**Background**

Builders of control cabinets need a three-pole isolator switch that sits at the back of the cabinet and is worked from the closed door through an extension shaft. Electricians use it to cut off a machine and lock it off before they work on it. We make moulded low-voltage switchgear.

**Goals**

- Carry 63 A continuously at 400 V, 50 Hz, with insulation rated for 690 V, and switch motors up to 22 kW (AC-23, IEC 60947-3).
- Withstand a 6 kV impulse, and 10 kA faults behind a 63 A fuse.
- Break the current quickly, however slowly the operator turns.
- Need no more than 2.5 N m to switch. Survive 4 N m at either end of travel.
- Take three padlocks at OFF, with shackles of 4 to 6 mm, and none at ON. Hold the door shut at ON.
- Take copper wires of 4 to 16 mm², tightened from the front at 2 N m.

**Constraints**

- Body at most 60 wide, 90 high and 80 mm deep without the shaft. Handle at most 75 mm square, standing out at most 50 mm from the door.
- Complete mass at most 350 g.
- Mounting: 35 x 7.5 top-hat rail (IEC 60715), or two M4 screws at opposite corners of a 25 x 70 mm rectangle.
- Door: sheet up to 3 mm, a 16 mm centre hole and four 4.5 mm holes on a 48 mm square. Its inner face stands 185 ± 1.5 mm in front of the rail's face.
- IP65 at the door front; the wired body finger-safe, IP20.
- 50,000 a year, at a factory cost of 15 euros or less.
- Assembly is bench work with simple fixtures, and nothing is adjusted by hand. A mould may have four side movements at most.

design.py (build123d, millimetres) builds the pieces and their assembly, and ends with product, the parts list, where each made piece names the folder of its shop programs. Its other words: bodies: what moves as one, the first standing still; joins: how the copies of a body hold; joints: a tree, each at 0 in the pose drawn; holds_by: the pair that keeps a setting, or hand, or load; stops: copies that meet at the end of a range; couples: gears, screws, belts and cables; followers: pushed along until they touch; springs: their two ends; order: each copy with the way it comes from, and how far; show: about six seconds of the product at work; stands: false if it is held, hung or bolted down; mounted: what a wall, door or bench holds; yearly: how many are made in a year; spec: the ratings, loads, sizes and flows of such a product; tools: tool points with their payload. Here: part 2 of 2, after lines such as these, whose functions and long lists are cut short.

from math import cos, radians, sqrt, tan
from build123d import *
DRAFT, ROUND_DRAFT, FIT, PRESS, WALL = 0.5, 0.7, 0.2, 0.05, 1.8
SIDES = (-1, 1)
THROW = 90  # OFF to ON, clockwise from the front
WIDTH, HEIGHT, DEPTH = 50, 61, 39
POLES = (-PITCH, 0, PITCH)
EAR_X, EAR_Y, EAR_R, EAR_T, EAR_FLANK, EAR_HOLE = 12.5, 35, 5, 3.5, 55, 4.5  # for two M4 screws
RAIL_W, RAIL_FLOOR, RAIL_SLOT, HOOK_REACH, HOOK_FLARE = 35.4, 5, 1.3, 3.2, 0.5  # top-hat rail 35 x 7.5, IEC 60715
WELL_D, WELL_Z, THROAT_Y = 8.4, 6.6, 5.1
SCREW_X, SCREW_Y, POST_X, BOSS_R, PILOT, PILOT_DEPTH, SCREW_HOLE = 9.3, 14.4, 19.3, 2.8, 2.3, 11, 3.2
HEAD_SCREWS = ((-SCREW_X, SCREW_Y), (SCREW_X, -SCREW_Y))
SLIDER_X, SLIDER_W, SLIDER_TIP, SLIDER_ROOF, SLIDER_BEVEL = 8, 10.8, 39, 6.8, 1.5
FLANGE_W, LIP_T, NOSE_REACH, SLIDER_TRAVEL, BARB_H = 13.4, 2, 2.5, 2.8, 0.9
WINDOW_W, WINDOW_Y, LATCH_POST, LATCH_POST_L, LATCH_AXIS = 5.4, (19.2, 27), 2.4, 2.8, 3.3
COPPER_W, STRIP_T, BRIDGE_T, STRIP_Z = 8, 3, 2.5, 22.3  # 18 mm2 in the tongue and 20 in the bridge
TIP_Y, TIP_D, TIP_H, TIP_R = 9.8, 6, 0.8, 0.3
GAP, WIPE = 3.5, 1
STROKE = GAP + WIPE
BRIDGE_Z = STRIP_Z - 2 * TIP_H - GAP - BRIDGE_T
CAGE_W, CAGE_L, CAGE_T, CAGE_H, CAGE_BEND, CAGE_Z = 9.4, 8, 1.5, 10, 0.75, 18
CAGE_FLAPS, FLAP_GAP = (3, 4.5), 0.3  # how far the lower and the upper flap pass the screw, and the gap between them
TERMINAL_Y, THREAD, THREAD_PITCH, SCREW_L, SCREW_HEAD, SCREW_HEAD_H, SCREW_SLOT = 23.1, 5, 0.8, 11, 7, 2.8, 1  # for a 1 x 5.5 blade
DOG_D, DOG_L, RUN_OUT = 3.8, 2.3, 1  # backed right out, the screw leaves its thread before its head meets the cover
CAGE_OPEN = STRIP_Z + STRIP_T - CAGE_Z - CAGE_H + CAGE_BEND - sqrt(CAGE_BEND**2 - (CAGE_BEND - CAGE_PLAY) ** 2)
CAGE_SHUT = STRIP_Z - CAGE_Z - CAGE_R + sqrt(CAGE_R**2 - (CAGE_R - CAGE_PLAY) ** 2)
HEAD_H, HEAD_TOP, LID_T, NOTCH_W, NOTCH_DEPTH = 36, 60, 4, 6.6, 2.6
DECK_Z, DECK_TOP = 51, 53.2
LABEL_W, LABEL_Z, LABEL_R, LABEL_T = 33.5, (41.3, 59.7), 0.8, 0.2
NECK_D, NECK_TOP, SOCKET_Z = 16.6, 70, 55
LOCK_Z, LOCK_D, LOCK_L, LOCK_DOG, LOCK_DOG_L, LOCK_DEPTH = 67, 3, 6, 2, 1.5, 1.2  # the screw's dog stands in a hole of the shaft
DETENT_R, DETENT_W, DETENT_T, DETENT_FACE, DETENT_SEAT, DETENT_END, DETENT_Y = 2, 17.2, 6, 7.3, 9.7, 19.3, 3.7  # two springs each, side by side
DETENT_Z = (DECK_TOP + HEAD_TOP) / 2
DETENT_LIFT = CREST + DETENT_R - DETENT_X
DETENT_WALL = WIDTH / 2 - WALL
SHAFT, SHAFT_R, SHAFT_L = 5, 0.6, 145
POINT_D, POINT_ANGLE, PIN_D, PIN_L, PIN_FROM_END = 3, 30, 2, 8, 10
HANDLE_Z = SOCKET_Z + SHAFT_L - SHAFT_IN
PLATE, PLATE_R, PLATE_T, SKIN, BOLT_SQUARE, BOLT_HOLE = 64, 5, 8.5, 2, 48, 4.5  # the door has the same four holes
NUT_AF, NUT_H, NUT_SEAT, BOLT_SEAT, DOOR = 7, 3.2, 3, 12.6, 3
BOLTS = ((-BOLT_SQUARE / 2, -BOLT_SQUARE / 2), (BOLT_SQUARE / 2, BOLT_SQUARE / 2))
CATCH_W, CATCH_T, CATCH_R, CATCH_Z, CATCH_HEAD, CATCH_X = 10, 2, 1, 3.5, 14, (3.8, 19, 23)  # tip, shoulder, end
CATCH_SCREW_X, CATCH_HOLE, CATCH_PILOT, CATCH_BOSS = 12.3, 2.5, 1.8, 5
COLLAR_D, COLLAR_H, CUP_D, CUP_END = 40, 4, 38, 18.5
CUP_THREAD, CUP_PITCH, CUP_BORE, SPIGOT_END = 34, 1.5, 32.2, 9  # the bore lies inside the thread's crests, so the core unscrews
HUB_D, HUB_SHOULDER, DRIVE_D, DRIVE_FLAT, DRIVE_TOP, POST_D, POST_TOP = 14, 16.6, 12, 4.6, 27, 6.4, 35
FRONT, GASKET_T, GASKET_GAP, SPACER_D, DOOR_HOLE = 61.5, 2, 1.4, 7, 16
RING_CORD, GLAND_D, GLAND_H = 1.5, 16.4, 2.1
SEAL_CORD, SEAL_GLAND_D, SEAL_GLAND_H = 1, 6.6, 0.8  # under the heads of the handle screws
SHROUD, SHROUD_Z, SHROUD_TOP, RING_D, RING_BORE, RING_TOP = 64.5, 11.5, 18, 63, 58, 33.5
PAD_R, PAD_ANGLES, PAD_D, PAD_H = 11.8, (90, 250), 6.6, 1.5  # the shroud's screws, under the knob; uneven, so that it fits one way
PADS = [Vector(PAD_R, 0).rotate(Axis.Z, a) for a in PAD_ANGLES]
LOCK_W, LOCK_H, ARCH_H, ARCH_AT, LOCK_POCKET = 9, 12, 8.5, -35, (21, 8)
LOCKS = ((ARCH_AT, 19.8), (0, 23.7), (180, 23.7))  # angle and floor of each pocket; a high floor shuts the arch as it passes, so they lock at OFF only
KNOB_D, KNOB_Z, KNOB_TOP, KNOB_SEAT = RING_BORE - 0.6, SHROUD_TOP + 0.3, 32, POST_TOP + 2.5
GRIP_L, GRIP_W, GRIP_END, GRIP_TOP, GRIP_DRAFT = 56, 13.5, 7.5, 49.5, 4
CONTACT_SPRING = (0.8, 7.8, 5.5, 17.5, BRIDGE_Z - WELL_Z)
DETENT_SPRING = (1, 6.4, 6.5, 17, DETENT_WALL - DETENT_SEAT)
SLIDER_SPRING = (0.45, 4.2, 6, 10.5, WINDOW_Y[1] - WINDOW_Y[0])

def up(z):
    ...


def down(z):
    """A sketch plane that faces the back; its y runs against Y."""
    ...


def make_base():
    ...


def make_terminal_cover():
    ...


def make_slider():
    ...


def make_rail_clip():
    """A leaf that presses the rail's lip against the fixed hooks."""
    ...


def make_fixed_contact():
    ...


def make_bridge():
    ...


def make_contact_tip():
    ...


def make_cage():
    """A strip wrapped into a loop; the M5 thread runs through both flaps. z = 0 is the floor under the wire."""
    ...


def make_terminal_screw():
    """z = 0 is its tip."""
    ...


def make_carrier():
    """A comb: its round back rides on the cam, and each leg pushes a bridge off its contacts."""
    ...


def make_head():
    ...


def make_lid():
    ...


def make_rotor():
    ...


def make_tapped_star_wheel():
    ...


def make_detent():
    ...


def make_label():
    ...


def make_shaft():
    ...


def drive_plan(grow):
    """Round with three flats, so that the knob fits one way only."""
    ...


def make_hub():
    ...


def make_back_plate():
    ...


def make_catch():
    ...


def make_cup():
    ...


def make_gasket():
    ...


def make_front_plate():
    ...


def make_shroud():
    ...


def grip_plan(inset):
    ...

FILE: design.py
def make_knob():
    with BuildPart() as knob:
        with BuildSketch(up(KNOB_Z)):
            Circle(KNOB_D / 2)
        extrude(amount=KNOB_TOP - KNOB_Z, taper=1)
        with BuildSketch(up(KNOB_TOP)):
            add(grip_plan(0))
        extrude(amount=GRIP_TOP - KNOB_TOP, taper=GRIP_DRAFT)
        fillet([e for e in knob.edges() if e.center().Z > KNOB_TOP + 1], 1.2)
        # Shackle pockets, open to the front and to the shroud's windows
        for angle, floor in LOCKS:
            with BuildSketch(down(KNOB_TOP)), PolarLocations(KNOB_D / 2, 1, -angle):
                SlotOverall(*LOCK_POCKET)
            extrude(amount=KNOB_TOP - floor, taper=1, mode=Mode.SUBTRACT)
        # Cored from behind, round the pockets and under the high floors
        with BuildSketch(up(KNOB_Z)):
            Circle(KNOB_D / 2 - SKIN)
            for angle, _ in LOCKS:
                with PolarLocations(KNOB_D / 2, 1, angle):
                    SlotOverall(*[size + 2 * WALL for size in LOCK_POCKET], mode=Mode.SUBTRACT)
        extrude(amount=KNOB_TOP - SKIN - KNOB_Z, taper=1, mode=Mode.SUBTRACT)
        for angle, floor in LOCKS[1:]:
            with BuildSketch(up(KNOB_Z)):
                with PolarLocations(KNOB_D / 2, 1, angle):
                    SlotOverall(*LOCK_POCKET)
                Circle(KNOB_D / 2 - SKIN, mode=Mode.INTERSECT)
            extrude(amount=floor - SKIN - KNOB_Z, taper=1, mode=Mode.SUBTRACT)
        with BuildSketch(up(KNOB_TOP - SKIN)):
            add(grip_plan(SKIN))
            Rectangle(GRIP_W, 2 * (DRIVE_FLAT + SKIN) + 0.1, mode=Mode.SUBTRACT)
        extrude(amount=GRIP_TOP - KNOB_TOP, taper=GRIP_DRAFT - 1, mode=Mode.SUBTRACT)
        # Boss with the sockets for the hub's drive and post, and the screw's well
        with BuildSketch(down(KNOB_TOP - SKIN)):
            add(drive_plan(SKIN))
        extrude(amount=KNOB_TOP - SKIN - KNOB_Z, taper=1)
        with BuildSketch(up(KNOB_Z)):
            add(drive_plan(0.05))
        extrude(amount=DRIVE_TOP + FIT - KNOB_Z, taper=DRAFT, mode=Mode.SUBTRACT)
        with BuildSketch(up(DRIVE_TOP)):
            Circle(POST_D / 2 + FIT)
        extrude(amount=POST_TOP - DRIVE_TOP, taper=ROUND_DRAFT, mode=Mode.SUBTRACT)
        with BuildSketch(down(GRIP_TOP)):
            Circle(3.3)
        extrude(amount=GRIP_TOP - KNOB_SEAT, taper=DRAFT, mode=Mode.SUBTRACT)
        Hole(SCREW_HOLE / 2)
    return knob.part


def make_spring(wire, outer, coils, free, fitted):
    with BuildPart() as spring:
        with BuildSketch():
            Circle(outer / 2)
            Circle(outer / 2 - wire, mode=Mode.SUBTRACT)
        extrude(amount=fitted)
    return spring.part


def make_pan_screw(d, length, head, high, point):
    with BuildPart() as screw:
        with BuildSketch(Plane.XZ):
            Polygon((0, -length), (d * (0.1 if point > 1 else 0.38), -length), (d / 2, point - length), (d / 2, 0), (head / 2, 0), (head / 2, high * 0.45), (head * 0.31, high), (0, high), align=None)
        revolve(axis=Axis.Z)
        with BuildSketch(down(high)):
            for turn in (0, 90):
                Rectangle(head * 0.5, d * 0.22, rotation=turn)
        extrude(amount=high * 0.6, mode=Mode.SUBTRACT)
    return screw.part


def make_set_screw():
    with BuildPart() as screw:
        for d, length in ((LOCK_D, LOCK_L - LOCK_DOG_L), (LOCK_DOG, LOCK_L)):
            Cylinder(d / 2, length, align=(Align.CENTER, Align.CENTER, Align.MAX))
        with BuildSketch():
            RegularPolygon(0.75, 6, major_radius=False)
        extrude(amount=-1.5, mode=Mode.SUBTRACT)
    return screw.part


def make_nut():
    with BuildPart() as nut:
        with BuildSketch():
            RegularPolygon(NUT_AF / 2, 6, major_radius=False)
            Circle(2, mode=Mode.SUBTRACT)
        extrude(amount=NUT_H)
    return nut.part


def make_pin():
    with BuildPart() as pin:
        Cylinder(PIN_D / 2, PIN_L, align=(Align.CENTER, Align.CENTER, Align.MIN))
        fillet(pin.edges().filter_by(GeomType.CIRCLE), 0.16)
    return pin.part


def make_o_ring(bore, cord):
    with BuildPart() as ring:
        Torus((bore + cord) / 2, cord / 2)
    return ring.part


BODY = Pos(0, 0, EAR_Y + EAR_R) * Rot(-90, 0, 0)
HANDLE = BODY * Pos(0, 0, HANDLE_Z)
TERMINALS = [(x, s) for s in SIDES for x in POLES]
DETENT_SPRINGS = [(s, e * DETENT_Y) for s in SIDES for e in SIDES]
HALF_TURN = {1: Rot(0, 0, 0), -1: Rot(0, 0, 180)}

if __name__ == "__main__":
    cover, strip, bridge, tip, cage, terminal_screw = make_terminal_cover(), make_fixed_contact(), make_bridge(), make_contact_tip(), make_cage(), make_terminal_screw()
    detent, nut, seal = make_detent(), make_nut(), make_o_ring(BOLT_HOLE, SEAL_CORD)
    contact_spring, detent_spring = make_spring(*CONTACT_SPRING), make_spring(*DETENT_SPRING)
    head_screw, shroud_screw, bolt = make_pan_screw(2.9, 32, 5.5, 2.4, 2.3), make_pan_screw(2.9, 9.5, 5.5, 2.4, 2.3), make_pan_screw(4, 20, 8, 3.1, 0.5)
    label_z = sum(LABEL_Z) / 2
    assembly = Compound(children=[
        BODY * make_base(),  # Base-1
        *[BODY * HALF_TURN[s] * cover for s in SIDES],  # Terminal cover
        BODY * Pos(SLIDER_X, 0, 0) * make_slider(),  # Rail slider-1
        BODY * Pos(SLIDER_X, -WINDOW_Y[0], LATCH_AXIS) * Rot(90, 0, 0) * make_spring(*SLIDER_SPRING),  # Slider spring-1
        BODY * make_rail_clip(),  # Rail clip-1
        *[BODY * Pos(x, 0, STRIP_Z) * HALF_TURN[s] * strip for x, s in TERMINALS],  # Fixed contact
        *[BODY * Pos(x, s * TIP_Y, STRIP_Z) * Rot(180, 0, 0) * tip for x, s in TERMINALS],  # Contact tip
        *[BODY * Pos(x, s * TERMINAL_Y, CAGE_Z) * HALF_TURN[s] * cage for x, s in TERMINALS],  # Cage
        *[BODY * Pos(x, s * TERMINAL_Y, STRIP_Z + STRIP_T) * terminal_screw for x, s in TERMINALS],  # Terminal screw
        *[BODY * Pos(x, 0, BRIDGE_Z) * bridge for x in POLES],  # Bridge
        *[BODY * Pos(x, s * TIP_Y, BRIDGE_Z + BRIDGE_T) * tip for x, s in TERMINALS],  # Contact tip
        *[BODY * Pos(x, 0, WELL_Z) * contact_spring for x in POLES],  # Contact spring
        BODY * make_carrier(),  # Carrier-1
        BODY * make_head(),  # Head-1
        BODY * make_rotor(),  # Cam rotor-1
        BODY * make_tapped_star_wheel(),  # Star wheel-1
        *[BODY * HALF_TURN[s] * Pos(0, 0, DETENT_Z) * detent for s in SIDES],  # Detent
        *[BODY * Pos(s * DETENT_SEAT, y, DETENT_Z) * Rot(0, s * 90, 0) * detent_spring for s, y in DETENT_SPRINGS],  # Detent spring
        BODY * make_lid(),  # Lid-1
        *[BODY * Pos(x, y, HEAD_TOP + LID_T - NOTCH_DEPTH) * head_screw for x, y in HEAD_SCREWS],  # Head screw
        BODY * Pos(WIDTH / 2 - (label_z - DEPTH) * tan(radians(DRAFT)), 0, label_z) * Rot(0, 90 - DRAFT, 0) * make_label(),  # Label-1
        BODY * Pos(0, 0, SOCKET_Z) * make_shaft(),  # Shaft-1
        BODY * Pos(LOCK_DEPTH - SHAFT / 2 - LOCK_L, 0, LOCK_Z) * Rot(0, -90, 0) * make_set_screw(),  # Lock screw-1
        BODY * Pos(0, -SHAFT / 2, SOCKET_Z + SHAFT_L - PIN_FROM_END) * Rot(-90, 0, 0) * make_pin(),  # Catch pin-1
        HANDLE * make_back_plate(),  # Back plate-1
        HANDLE * make_hub(),  # Hub-1
        HANDLE * Pos(0, 0, CATCH_Z) * make_catch(),  # Door catch-1
        HANDLE * Pos(CATCH_SCREW_X, 0, CATCH_Z + CATCH_T) * make_pan_screw(2.2, 9.5, 4.2, 1.8, 1.8),  # Catch screw-1
        HANDLE * make_cup(),  # Cup-1
        HANDLE * Pos(0, 0, PLATE_T - (GASKET_T - GASKET_GAP) / 2) * make_gasket(),  # Gasket-1
        HANDLE * make_front_plate(),  # Front plate-1
        *[HANDLE * Pos(x, y, BOLT_SEAT - SEAL_GLAND_H / 2) * seal for x, y in BOLTS],  # Screw seal
        *[HANDLE * Pos(x, y, BOLT_SEAT) * bolt for x, y in BOLTS],  # Handle screw
        *[HANDLE * Pos(x, y, NUT_SEAT - NUT_H) * nut for x, y in BOLTS],  # Nut
        HANDLE * Pos(0, 0, SHROUD_TOP - SKIN - GLAND_H / 2) * make_o_ring(HUB_D, RING_CORD),  # O-ring-1
        HANDLE * make_shroud(),  # Shroud-1
        *[HANDLE * Pos(pad.X, pad.Y, SHROUD_TOP + PAD_H) * shroud_screw for pad in PADS],  # Shroud screw
        HANDLE * make_knob(),  # Knob-1
        HANDLE * Pos(0, 0, KNOB_SEAT) * make_pan_screw(2.9, 13, 5.5, 2.4, 2.3),  # Knob screw-1
    ])


def at(x, y, z):
    """A point of the switch's frame in the product's."""
    return list((BODY * Pos(x, y, z)).position)


def made(name, material, finish, **more):
    return {name: {"folder": name.lower().replace(" ", "_"), "material": material, "finish": finish, **more}}


def copies(name, count):
    return [f"{name}-{n + 1}" for n in range(count)]


def put(names, way, travel):
    return {"put": [names] if isinstance(names, str) else names, "from": way, "travel": travel}


def way(x, y, z):
    """A direction of the switch's frame in the product's."""
    return [x, z, -y]


FRONTWARD, BACKWARD = way(0, 0, 1), way(0, 0, -1)
BLUE, BLACK, SLATE, YELLOW = "#124a94 plastic", "#23252d plastic", "#3a3f4a plastic", "#e8b400 plastic"
SIX, THREE, TWO = list(enumerate(TERMINALS, 1)), list(enumerate(POLES, 1)), list(enumerate(SIDES, 1))
SCREW_TURN = 360 / THREAD_PITCH


def cup_thread(male):
    return [{"male": male, "d": CUP_THREAD, "pitch": CUP_PITCH, "from": [0, 0, -COLLAR_H], "to": [0, 0, -SPIGOT_END - (not male)]}]


product = {
    "name": "Rotary isolator, 3 poles, 63 A, with extension shaft and padlock handle",
    "yearly": 50000,
    "pieces": {
        **made("Base", "PA6-GF30 V0", BLUE),
        **made("Terminal cover", "PA6 V0", "#135ca3 plastic"),
        **made("Rail slider", "acetal (POM)", "#d92b2b plastic"),
        **made("Slider spring", "spring steel", "zinc steel"),
        **made("Rail clip", "stainless spring steel 301", "stainless steel", flexible=True),
        **made("Fixed contact", "copper ETP", "silver"),
        **made("Contact tip", "silver contact AgSnO2", "silver"),
        **made("Cage", "steel DC01", "zinc steel", threads=[{"male": False, "d": THREAD, "pitch": THREAD_PITCH, "from": [0, 0, CAGE_H], "to": [0, 0, CAGE_H + 2 * CAGE_T + FLAP_GAP]}]),
        **made("Terminal screw", "bolt steel 23MnB4", "zinc steel", threads=[{"male": True, "d": THREAD, "pitch": THREAD_PITCH, "from": [0, 0, DOG_L], "to": [0, 0, SCREW_L - RUN_OUT]}]),
        **made("Bridge", "copper ETP", "silver"),
        **made("Contact spring", "spring steel", "blackened steel"),
        **made("Carrier", "PA6-GF30 V0", "#d8d2c0 plastic"),
        **made("Head", "PA6-GF30 V0", BLACK),
        **made("Cam rotor", "acetal (POM)", "white plastic"),
        **made("Star wheel", "PA6-GF30", "#8a7352 plastic"),
        **made("Detent", "acetal (POM)", "white plastic"),
        **made("Detent spring", "spring steel", "blackened steel"),
        **made("Lid", "PA6-GF30 V0", BLACK),
        **made("Label", "polyester film", "#2a78d0 plastic"),
        **made("Shaft", "aluminium 7075-T6", "aluminium"),  # 4 N m would take 6061 to its yield
        **made("Back plate", "PA6-GF30", SLATE, threads=cup_thread(True)),
        **made("Hub", "PA6-GF30", "#bdb08c plastic"),
        **made("Door catch", "steel DC01", "zinc steel"),
        **made("Cup", "PC", YELLOW, threads=cup_thread(False)),
        **made("Gasket", "foam", "black rubber"),  # closed-cell EPDM
        **made("Front plate", "PA6-GF30", SLATE),
        **made("Shroud", "PC", YELLOW),
        **made("Knob", "PC", "#d42a2e plastic"),
        "Head screw": {"bought": "TAPPING 2.9x32"},
        "Knob screw": {"bought": "TAPPING 2.9x13"},
        "Shroud screw": {"bought": "TAPPING 2.9x9.5"},
        "Catch screw": {"bought": "TAPPING 2.2x9.5"},
        "Lock screw": {"bought": "set screw with dog point M3 x 6, ISO 4028", "material": "steel", "finish": "blackened steel", "threads": [{"male": True, "d": LOCK_D, "pitch": 0.5, "from": [0, 0, 0], "to": [0, 0, LOCK_DOG_L - LOCK_L]}]},
        "Catch pin": {"bought": "hardened dowel pin 2 m6 x 8, steel, ISO 8734", "material": "hardened steel, 60 HRC", "finish": "ground steel", "grams": 0.2},
        "Handle screw": {"bought": "ISO7045 M4x20"},
        "Nut": {"bought": "ISO4032 M4"},
        "O-ring": {"bought": "ORING 14x1.5"},
        "Screw seal": {"bought": "ORING 4.5x1"},
    },
    "bodies": {
        "frame": ["Base-1"],
        "drive": ["Star wheel-1", "Cam rotor-1", "Lock screw-1", "Shaft-1", "Catch pin-1", "Hub-1", "Knob-1", "Knob screw-1"],
        "carrier": ["Carrier-1"],
        "slider": ["Rail slider-1"],
        **{f"bridge {n}": [f"Bridge-{n}", f"Contact tip-{n + 6}", f"Contact tip-{n + 9}"] for n, _ in THREE},
        **{f"detent {n}": [f"Detent-{n}"] for n, _ in TWO},
        **{f"screw {n}": [f"Terminal screw-{n}"] for n, _ in SIX},
        **{f"cage {n}": [f"Cage-{n}"] for n, _ in SIX},
    },
    "joins": [
        *[[f"Contact tip-{n}", f"Fixed contact-{n}", "braze"] for n, _ in SIX],
        *[[f"Contact tip-{n + k}", f"Bridge-{n}", "braze"] for n, _ in THREE for k in (6, 9)],
        *[[f"Fixed contact-{n}", "Base-1", "press"] for n, _ in SIX],  # and trapped by the cover, through cage and screw
        ["Rail clip-1", "Base-1", "press"],  # its barbs bite into the slot's ends
        ["Rail slider-1", "Base-1", "snap"],  # the barbs catch at the end of its travel
        ["Label-1", "Head-1", "glue"],
        ["Cam rotor-1", "Star wheel-1", "press"],
        ["Catch pin-1", "Shaft-1", "press"],
    ],
    "joints": [
        {"name": "switch", "type": "hinge", "on": "frame", "moves": "drive", "at": at(0, 0, DECK_TOP), "axis": BACKWARD, "range": [0, THROW], "holds_by": ["Detent-1", "Star wheel-1"]},
        {"name": "lift", "type": "slide", "on": "frame", "moves": "carrier", "at": at(0, 0, STRIP_Z), "axis": FRONTWARD, "range": [0, STROKE]},
        *[{"name": f"wipe {n}", "type": "slide", "on": "carrier", "moves": f"bridge {n}", "at": at(x, 0, BRIDGE_Z), "axis": FRONTWARD, "range": [-WIPE, 0]} for n, x in THREE],
        *[{"name": f"click {n}", "type": "slide", "on": "frame", "moves": f"detent {n}", "at": at(s * DETENT_SEAT, 0, DETENT_Z), "axis": way(s, 0, 0), "range": [0, DETENT_LIFT]} for n, s in TWO],
        {"name": "latch", "type": "slide", "on": "frame", "moves": "slider", "at": at(SLIDER_X, -WINDOW_Y[1], LATCH_AXIS), "axis": way(0, -1, 0), "range": [0, SLIDER_TRAVEL]},
        *[{"name": f"tighten {n}", "type": "hinge", "on": "frame", "moves": f"screw {n}", "at": at(x, s * TERMINAL_Y, STRIP_Z + STRIP_T), "axis": BACKWARD, "range": [CAGE_OPEN * SCREW_TURN, CAGE_SHUT * SCREW_TURN]} for n, (x, s) in SIX],
        *[{"name": f"clamp {n}", "type": "slide", "on": "frame", "moves": f"cage {n}", "at": at(x, s * TERMINAL_Y, CAGE_Z), "axis": FRONTWARD, "range": [CAGE_OPEN, CAGE_SHUT]} for n, (x, s) in SIX],
    ],
    "stops": [
        *[{"joint": "switch", "at": end, "between": pair} for end in (0, THROW) for pair in (["Star wheel-1", "Lid-1"], ["Knob-1", "Shroud-1"])],
        {"joint": "latch", "at": 0, "between": ["Rail slider-1", "Base-1"]},
        {"joint": "latch", "at": SLIDER_TRAVEL, "between": ["Rail slider-1", "Base-1"]},
    ],
    "couples": [{"follows": f"clamp {n}", "drive": f"tighten {n}", "ratio": 1 / SCREW_TURN, "between": [f"Cage-{n}", f"Terminal screw-{n}"]} for n, _ in SIX],
    "followers": [
        {"joint": "lift", "between": ["Carrier-1", "Cam rotor-1"], "toward": 1},
        *[{"joint": f"wipe {n}", "between": [f"Contact tip-{n + 6}", f"Contact tip-{n}"], "toward": 1} for n, _ in THREE],
        *[{"joint": f"click {n}", "between": [f"Detent-{n}", "Star wheel-1"], "toward": -1} for n, _ in TWO],
    ],
    "springs": [
        *[{"copy": f"Contact spring-{n}", "from": ["frame", at(x, 0, WELL_Z)], "to": [f"bridge {n}", at(x, 0, BRIDGE_Z)]} for n, x in THREE],
        *[{"copy": f"Detent spring-{n}", "from": [f"detent {(n + 1) // 2}", at(s * DETENT_SEAT, y, DETENT_Z)], "to": ["frame", at(s * DETENT_WALL, y, DETENT_Z)]} for n, (s, y) in enumerate(DETENT_SPRINGS, 1)],
        {"copy": "Slider spring-1", "from": ["slider", at(SLIDER_X, -WINDOW_Y[0], LATCH_AXIS)], "to": ["frame", at(SLIDER_X, -WINDOW_Y[1], LATCH_AXIS)]},
    ],
    "order": [
        *[{"group": f"terminal {n}", "steps": [
            {"put": [f"Fixed contact-{n}"]}, put(f"Contact tip-{n}", BACKWARD, 8), put(f"Cage-{n}", way(0, s, 0), 15), put(f"Terminal screw-{n}", FRONTWARD, 12)]} for n, (_, s) in SIX],
        *[{"group": f"bridge {n}", "steps": [{"put": [f"Bridge-{n}"]}, put([f"Contact tip-{n + 6}", f"Contact tip-{n + 9}"], FRONTWARD, 8)]} for n, _ in THREE],
        {"group": "head", "steps": [
            {"put": ["Head-1"]}, put(copies("Detent", 2), FRONTWARD, 20), put("Star wheel-1", FRONTWARD, 20), put("Cam rotor-1", BACKWARD, 20), put(copies("Detent spring", 4), FRONTWARD, 20), put("Lid-1", FRONTWARD, 15)]},
        {"group": "shaft", "steps": [{"put": ["Shaft-1"]}, put("Catch pin-1", way(0, 1, 0), 10)]},
        {"group": "handle", "steps": [
            {"put": ["Back plate-1"]}, put("Hub-1", BACKWARD, 45), put("Door catch-1", way(1, 0, 0), 32), put("Catch screw-1", FRONTWARD, 15), put("Cup-1", BACKWARD, 20), put(copies("Nut", 2), BACKWARD, 10),
            put("Gasket-1", FRONTWARD, 30), put("Front plate-1", FRONTWARD, 30), put(copies("Screw seal", 2), FRONTWARD, 10), put(copies("Handle screw", 2), FRONTWARD, 25), put("O-ring-1", FRONTWARD, 25),
            put("Shroud-1", FRONTWARD, 30), put(copies("Shroud screw", 2), FRONTWARD, 30), put("Knob-1", FRONTWARD, 20), put("Knob screw-1", FRONTWARD, 35)]},
        {"put": ["Base-1"]},
        put(copies("Contact spring", 3), FRONTWARD, 40),
        *[put(f"@bridge {n}", FRONTWARD, 32) for n, _ in THREE],
        put("Carrier-1", FRONTWARD, 30),  # a fixture holds it down while the terminals go in
        *[put(f"@terminal {n}", way(0, s, 0), 30) for n, (_, s) in SIX],
        put(copies("Terminal cover", 2), FRONTWARD, 25),
        put("@head", FRONTWARD, 15),
        put(copies("Head screw", 2), FRONTWARD, 35),
        put("Label-1", way(1, 0, 0), 5),
        put("Rail clip-1", BACKWARD, 10),
        put("Rail slider-1", way(0, -1, 0), 22),
        put("Slider spring-1", BACKWARD, 10),
        put("@shaft", FRONTWARD, 22),
        put("Lock screw-1", way(-1, 0, 0), 25),
        put("@handle", FRONTWARD, 42),
    ],
    "show": [
        {"move": {"switch": THROW}, "seconds": 1.5},
        {"move": {"switch": 0}, "seconds": 1.5},
        {"move": {"latch": SLIDER_TRAVEL, **{f"tighten {n}": CAGE_OPEN * SCREW_TURN for n, _ in SIX}}, "seconds": 1.5},
        {"move": {"latch": 0, **{f"tighten {n}": 0 for n, _ in SIX}}, "seconds": 1.5},
    ],
    "stands": False,
    "mounted": ["Base-1"],  # the cabinet's door holds the handle's two plates
    "spec": {
        "mates": [["Base-1", "DIN foot", at(0, 0, RAIL_FLOOR), BACKWARD]],
        "swap": {"pull": FRONTWARD, "grip": "Base-1", "release": "latch", "live": False, "tools": True},
        "volts": 690, "amps": 63, "hz": 50, "ka": 10, "bil_kv": 6, "watts_lost": 9, "grams": 300,  # insulated for 690 V, working at 400; 10 kA only behind a 63 A fuse
        "ip": 20,  # the body's; the handle is sealed on the door for IP65
        "work": [{"drive": "switch", "by": "hand", "out": "lift", "travel": STROKE}],
        "loads": [{"joint": "switch", "newton_metres": 4}],  # a hand's full force on the grip; switching takes 1.6
    },
}
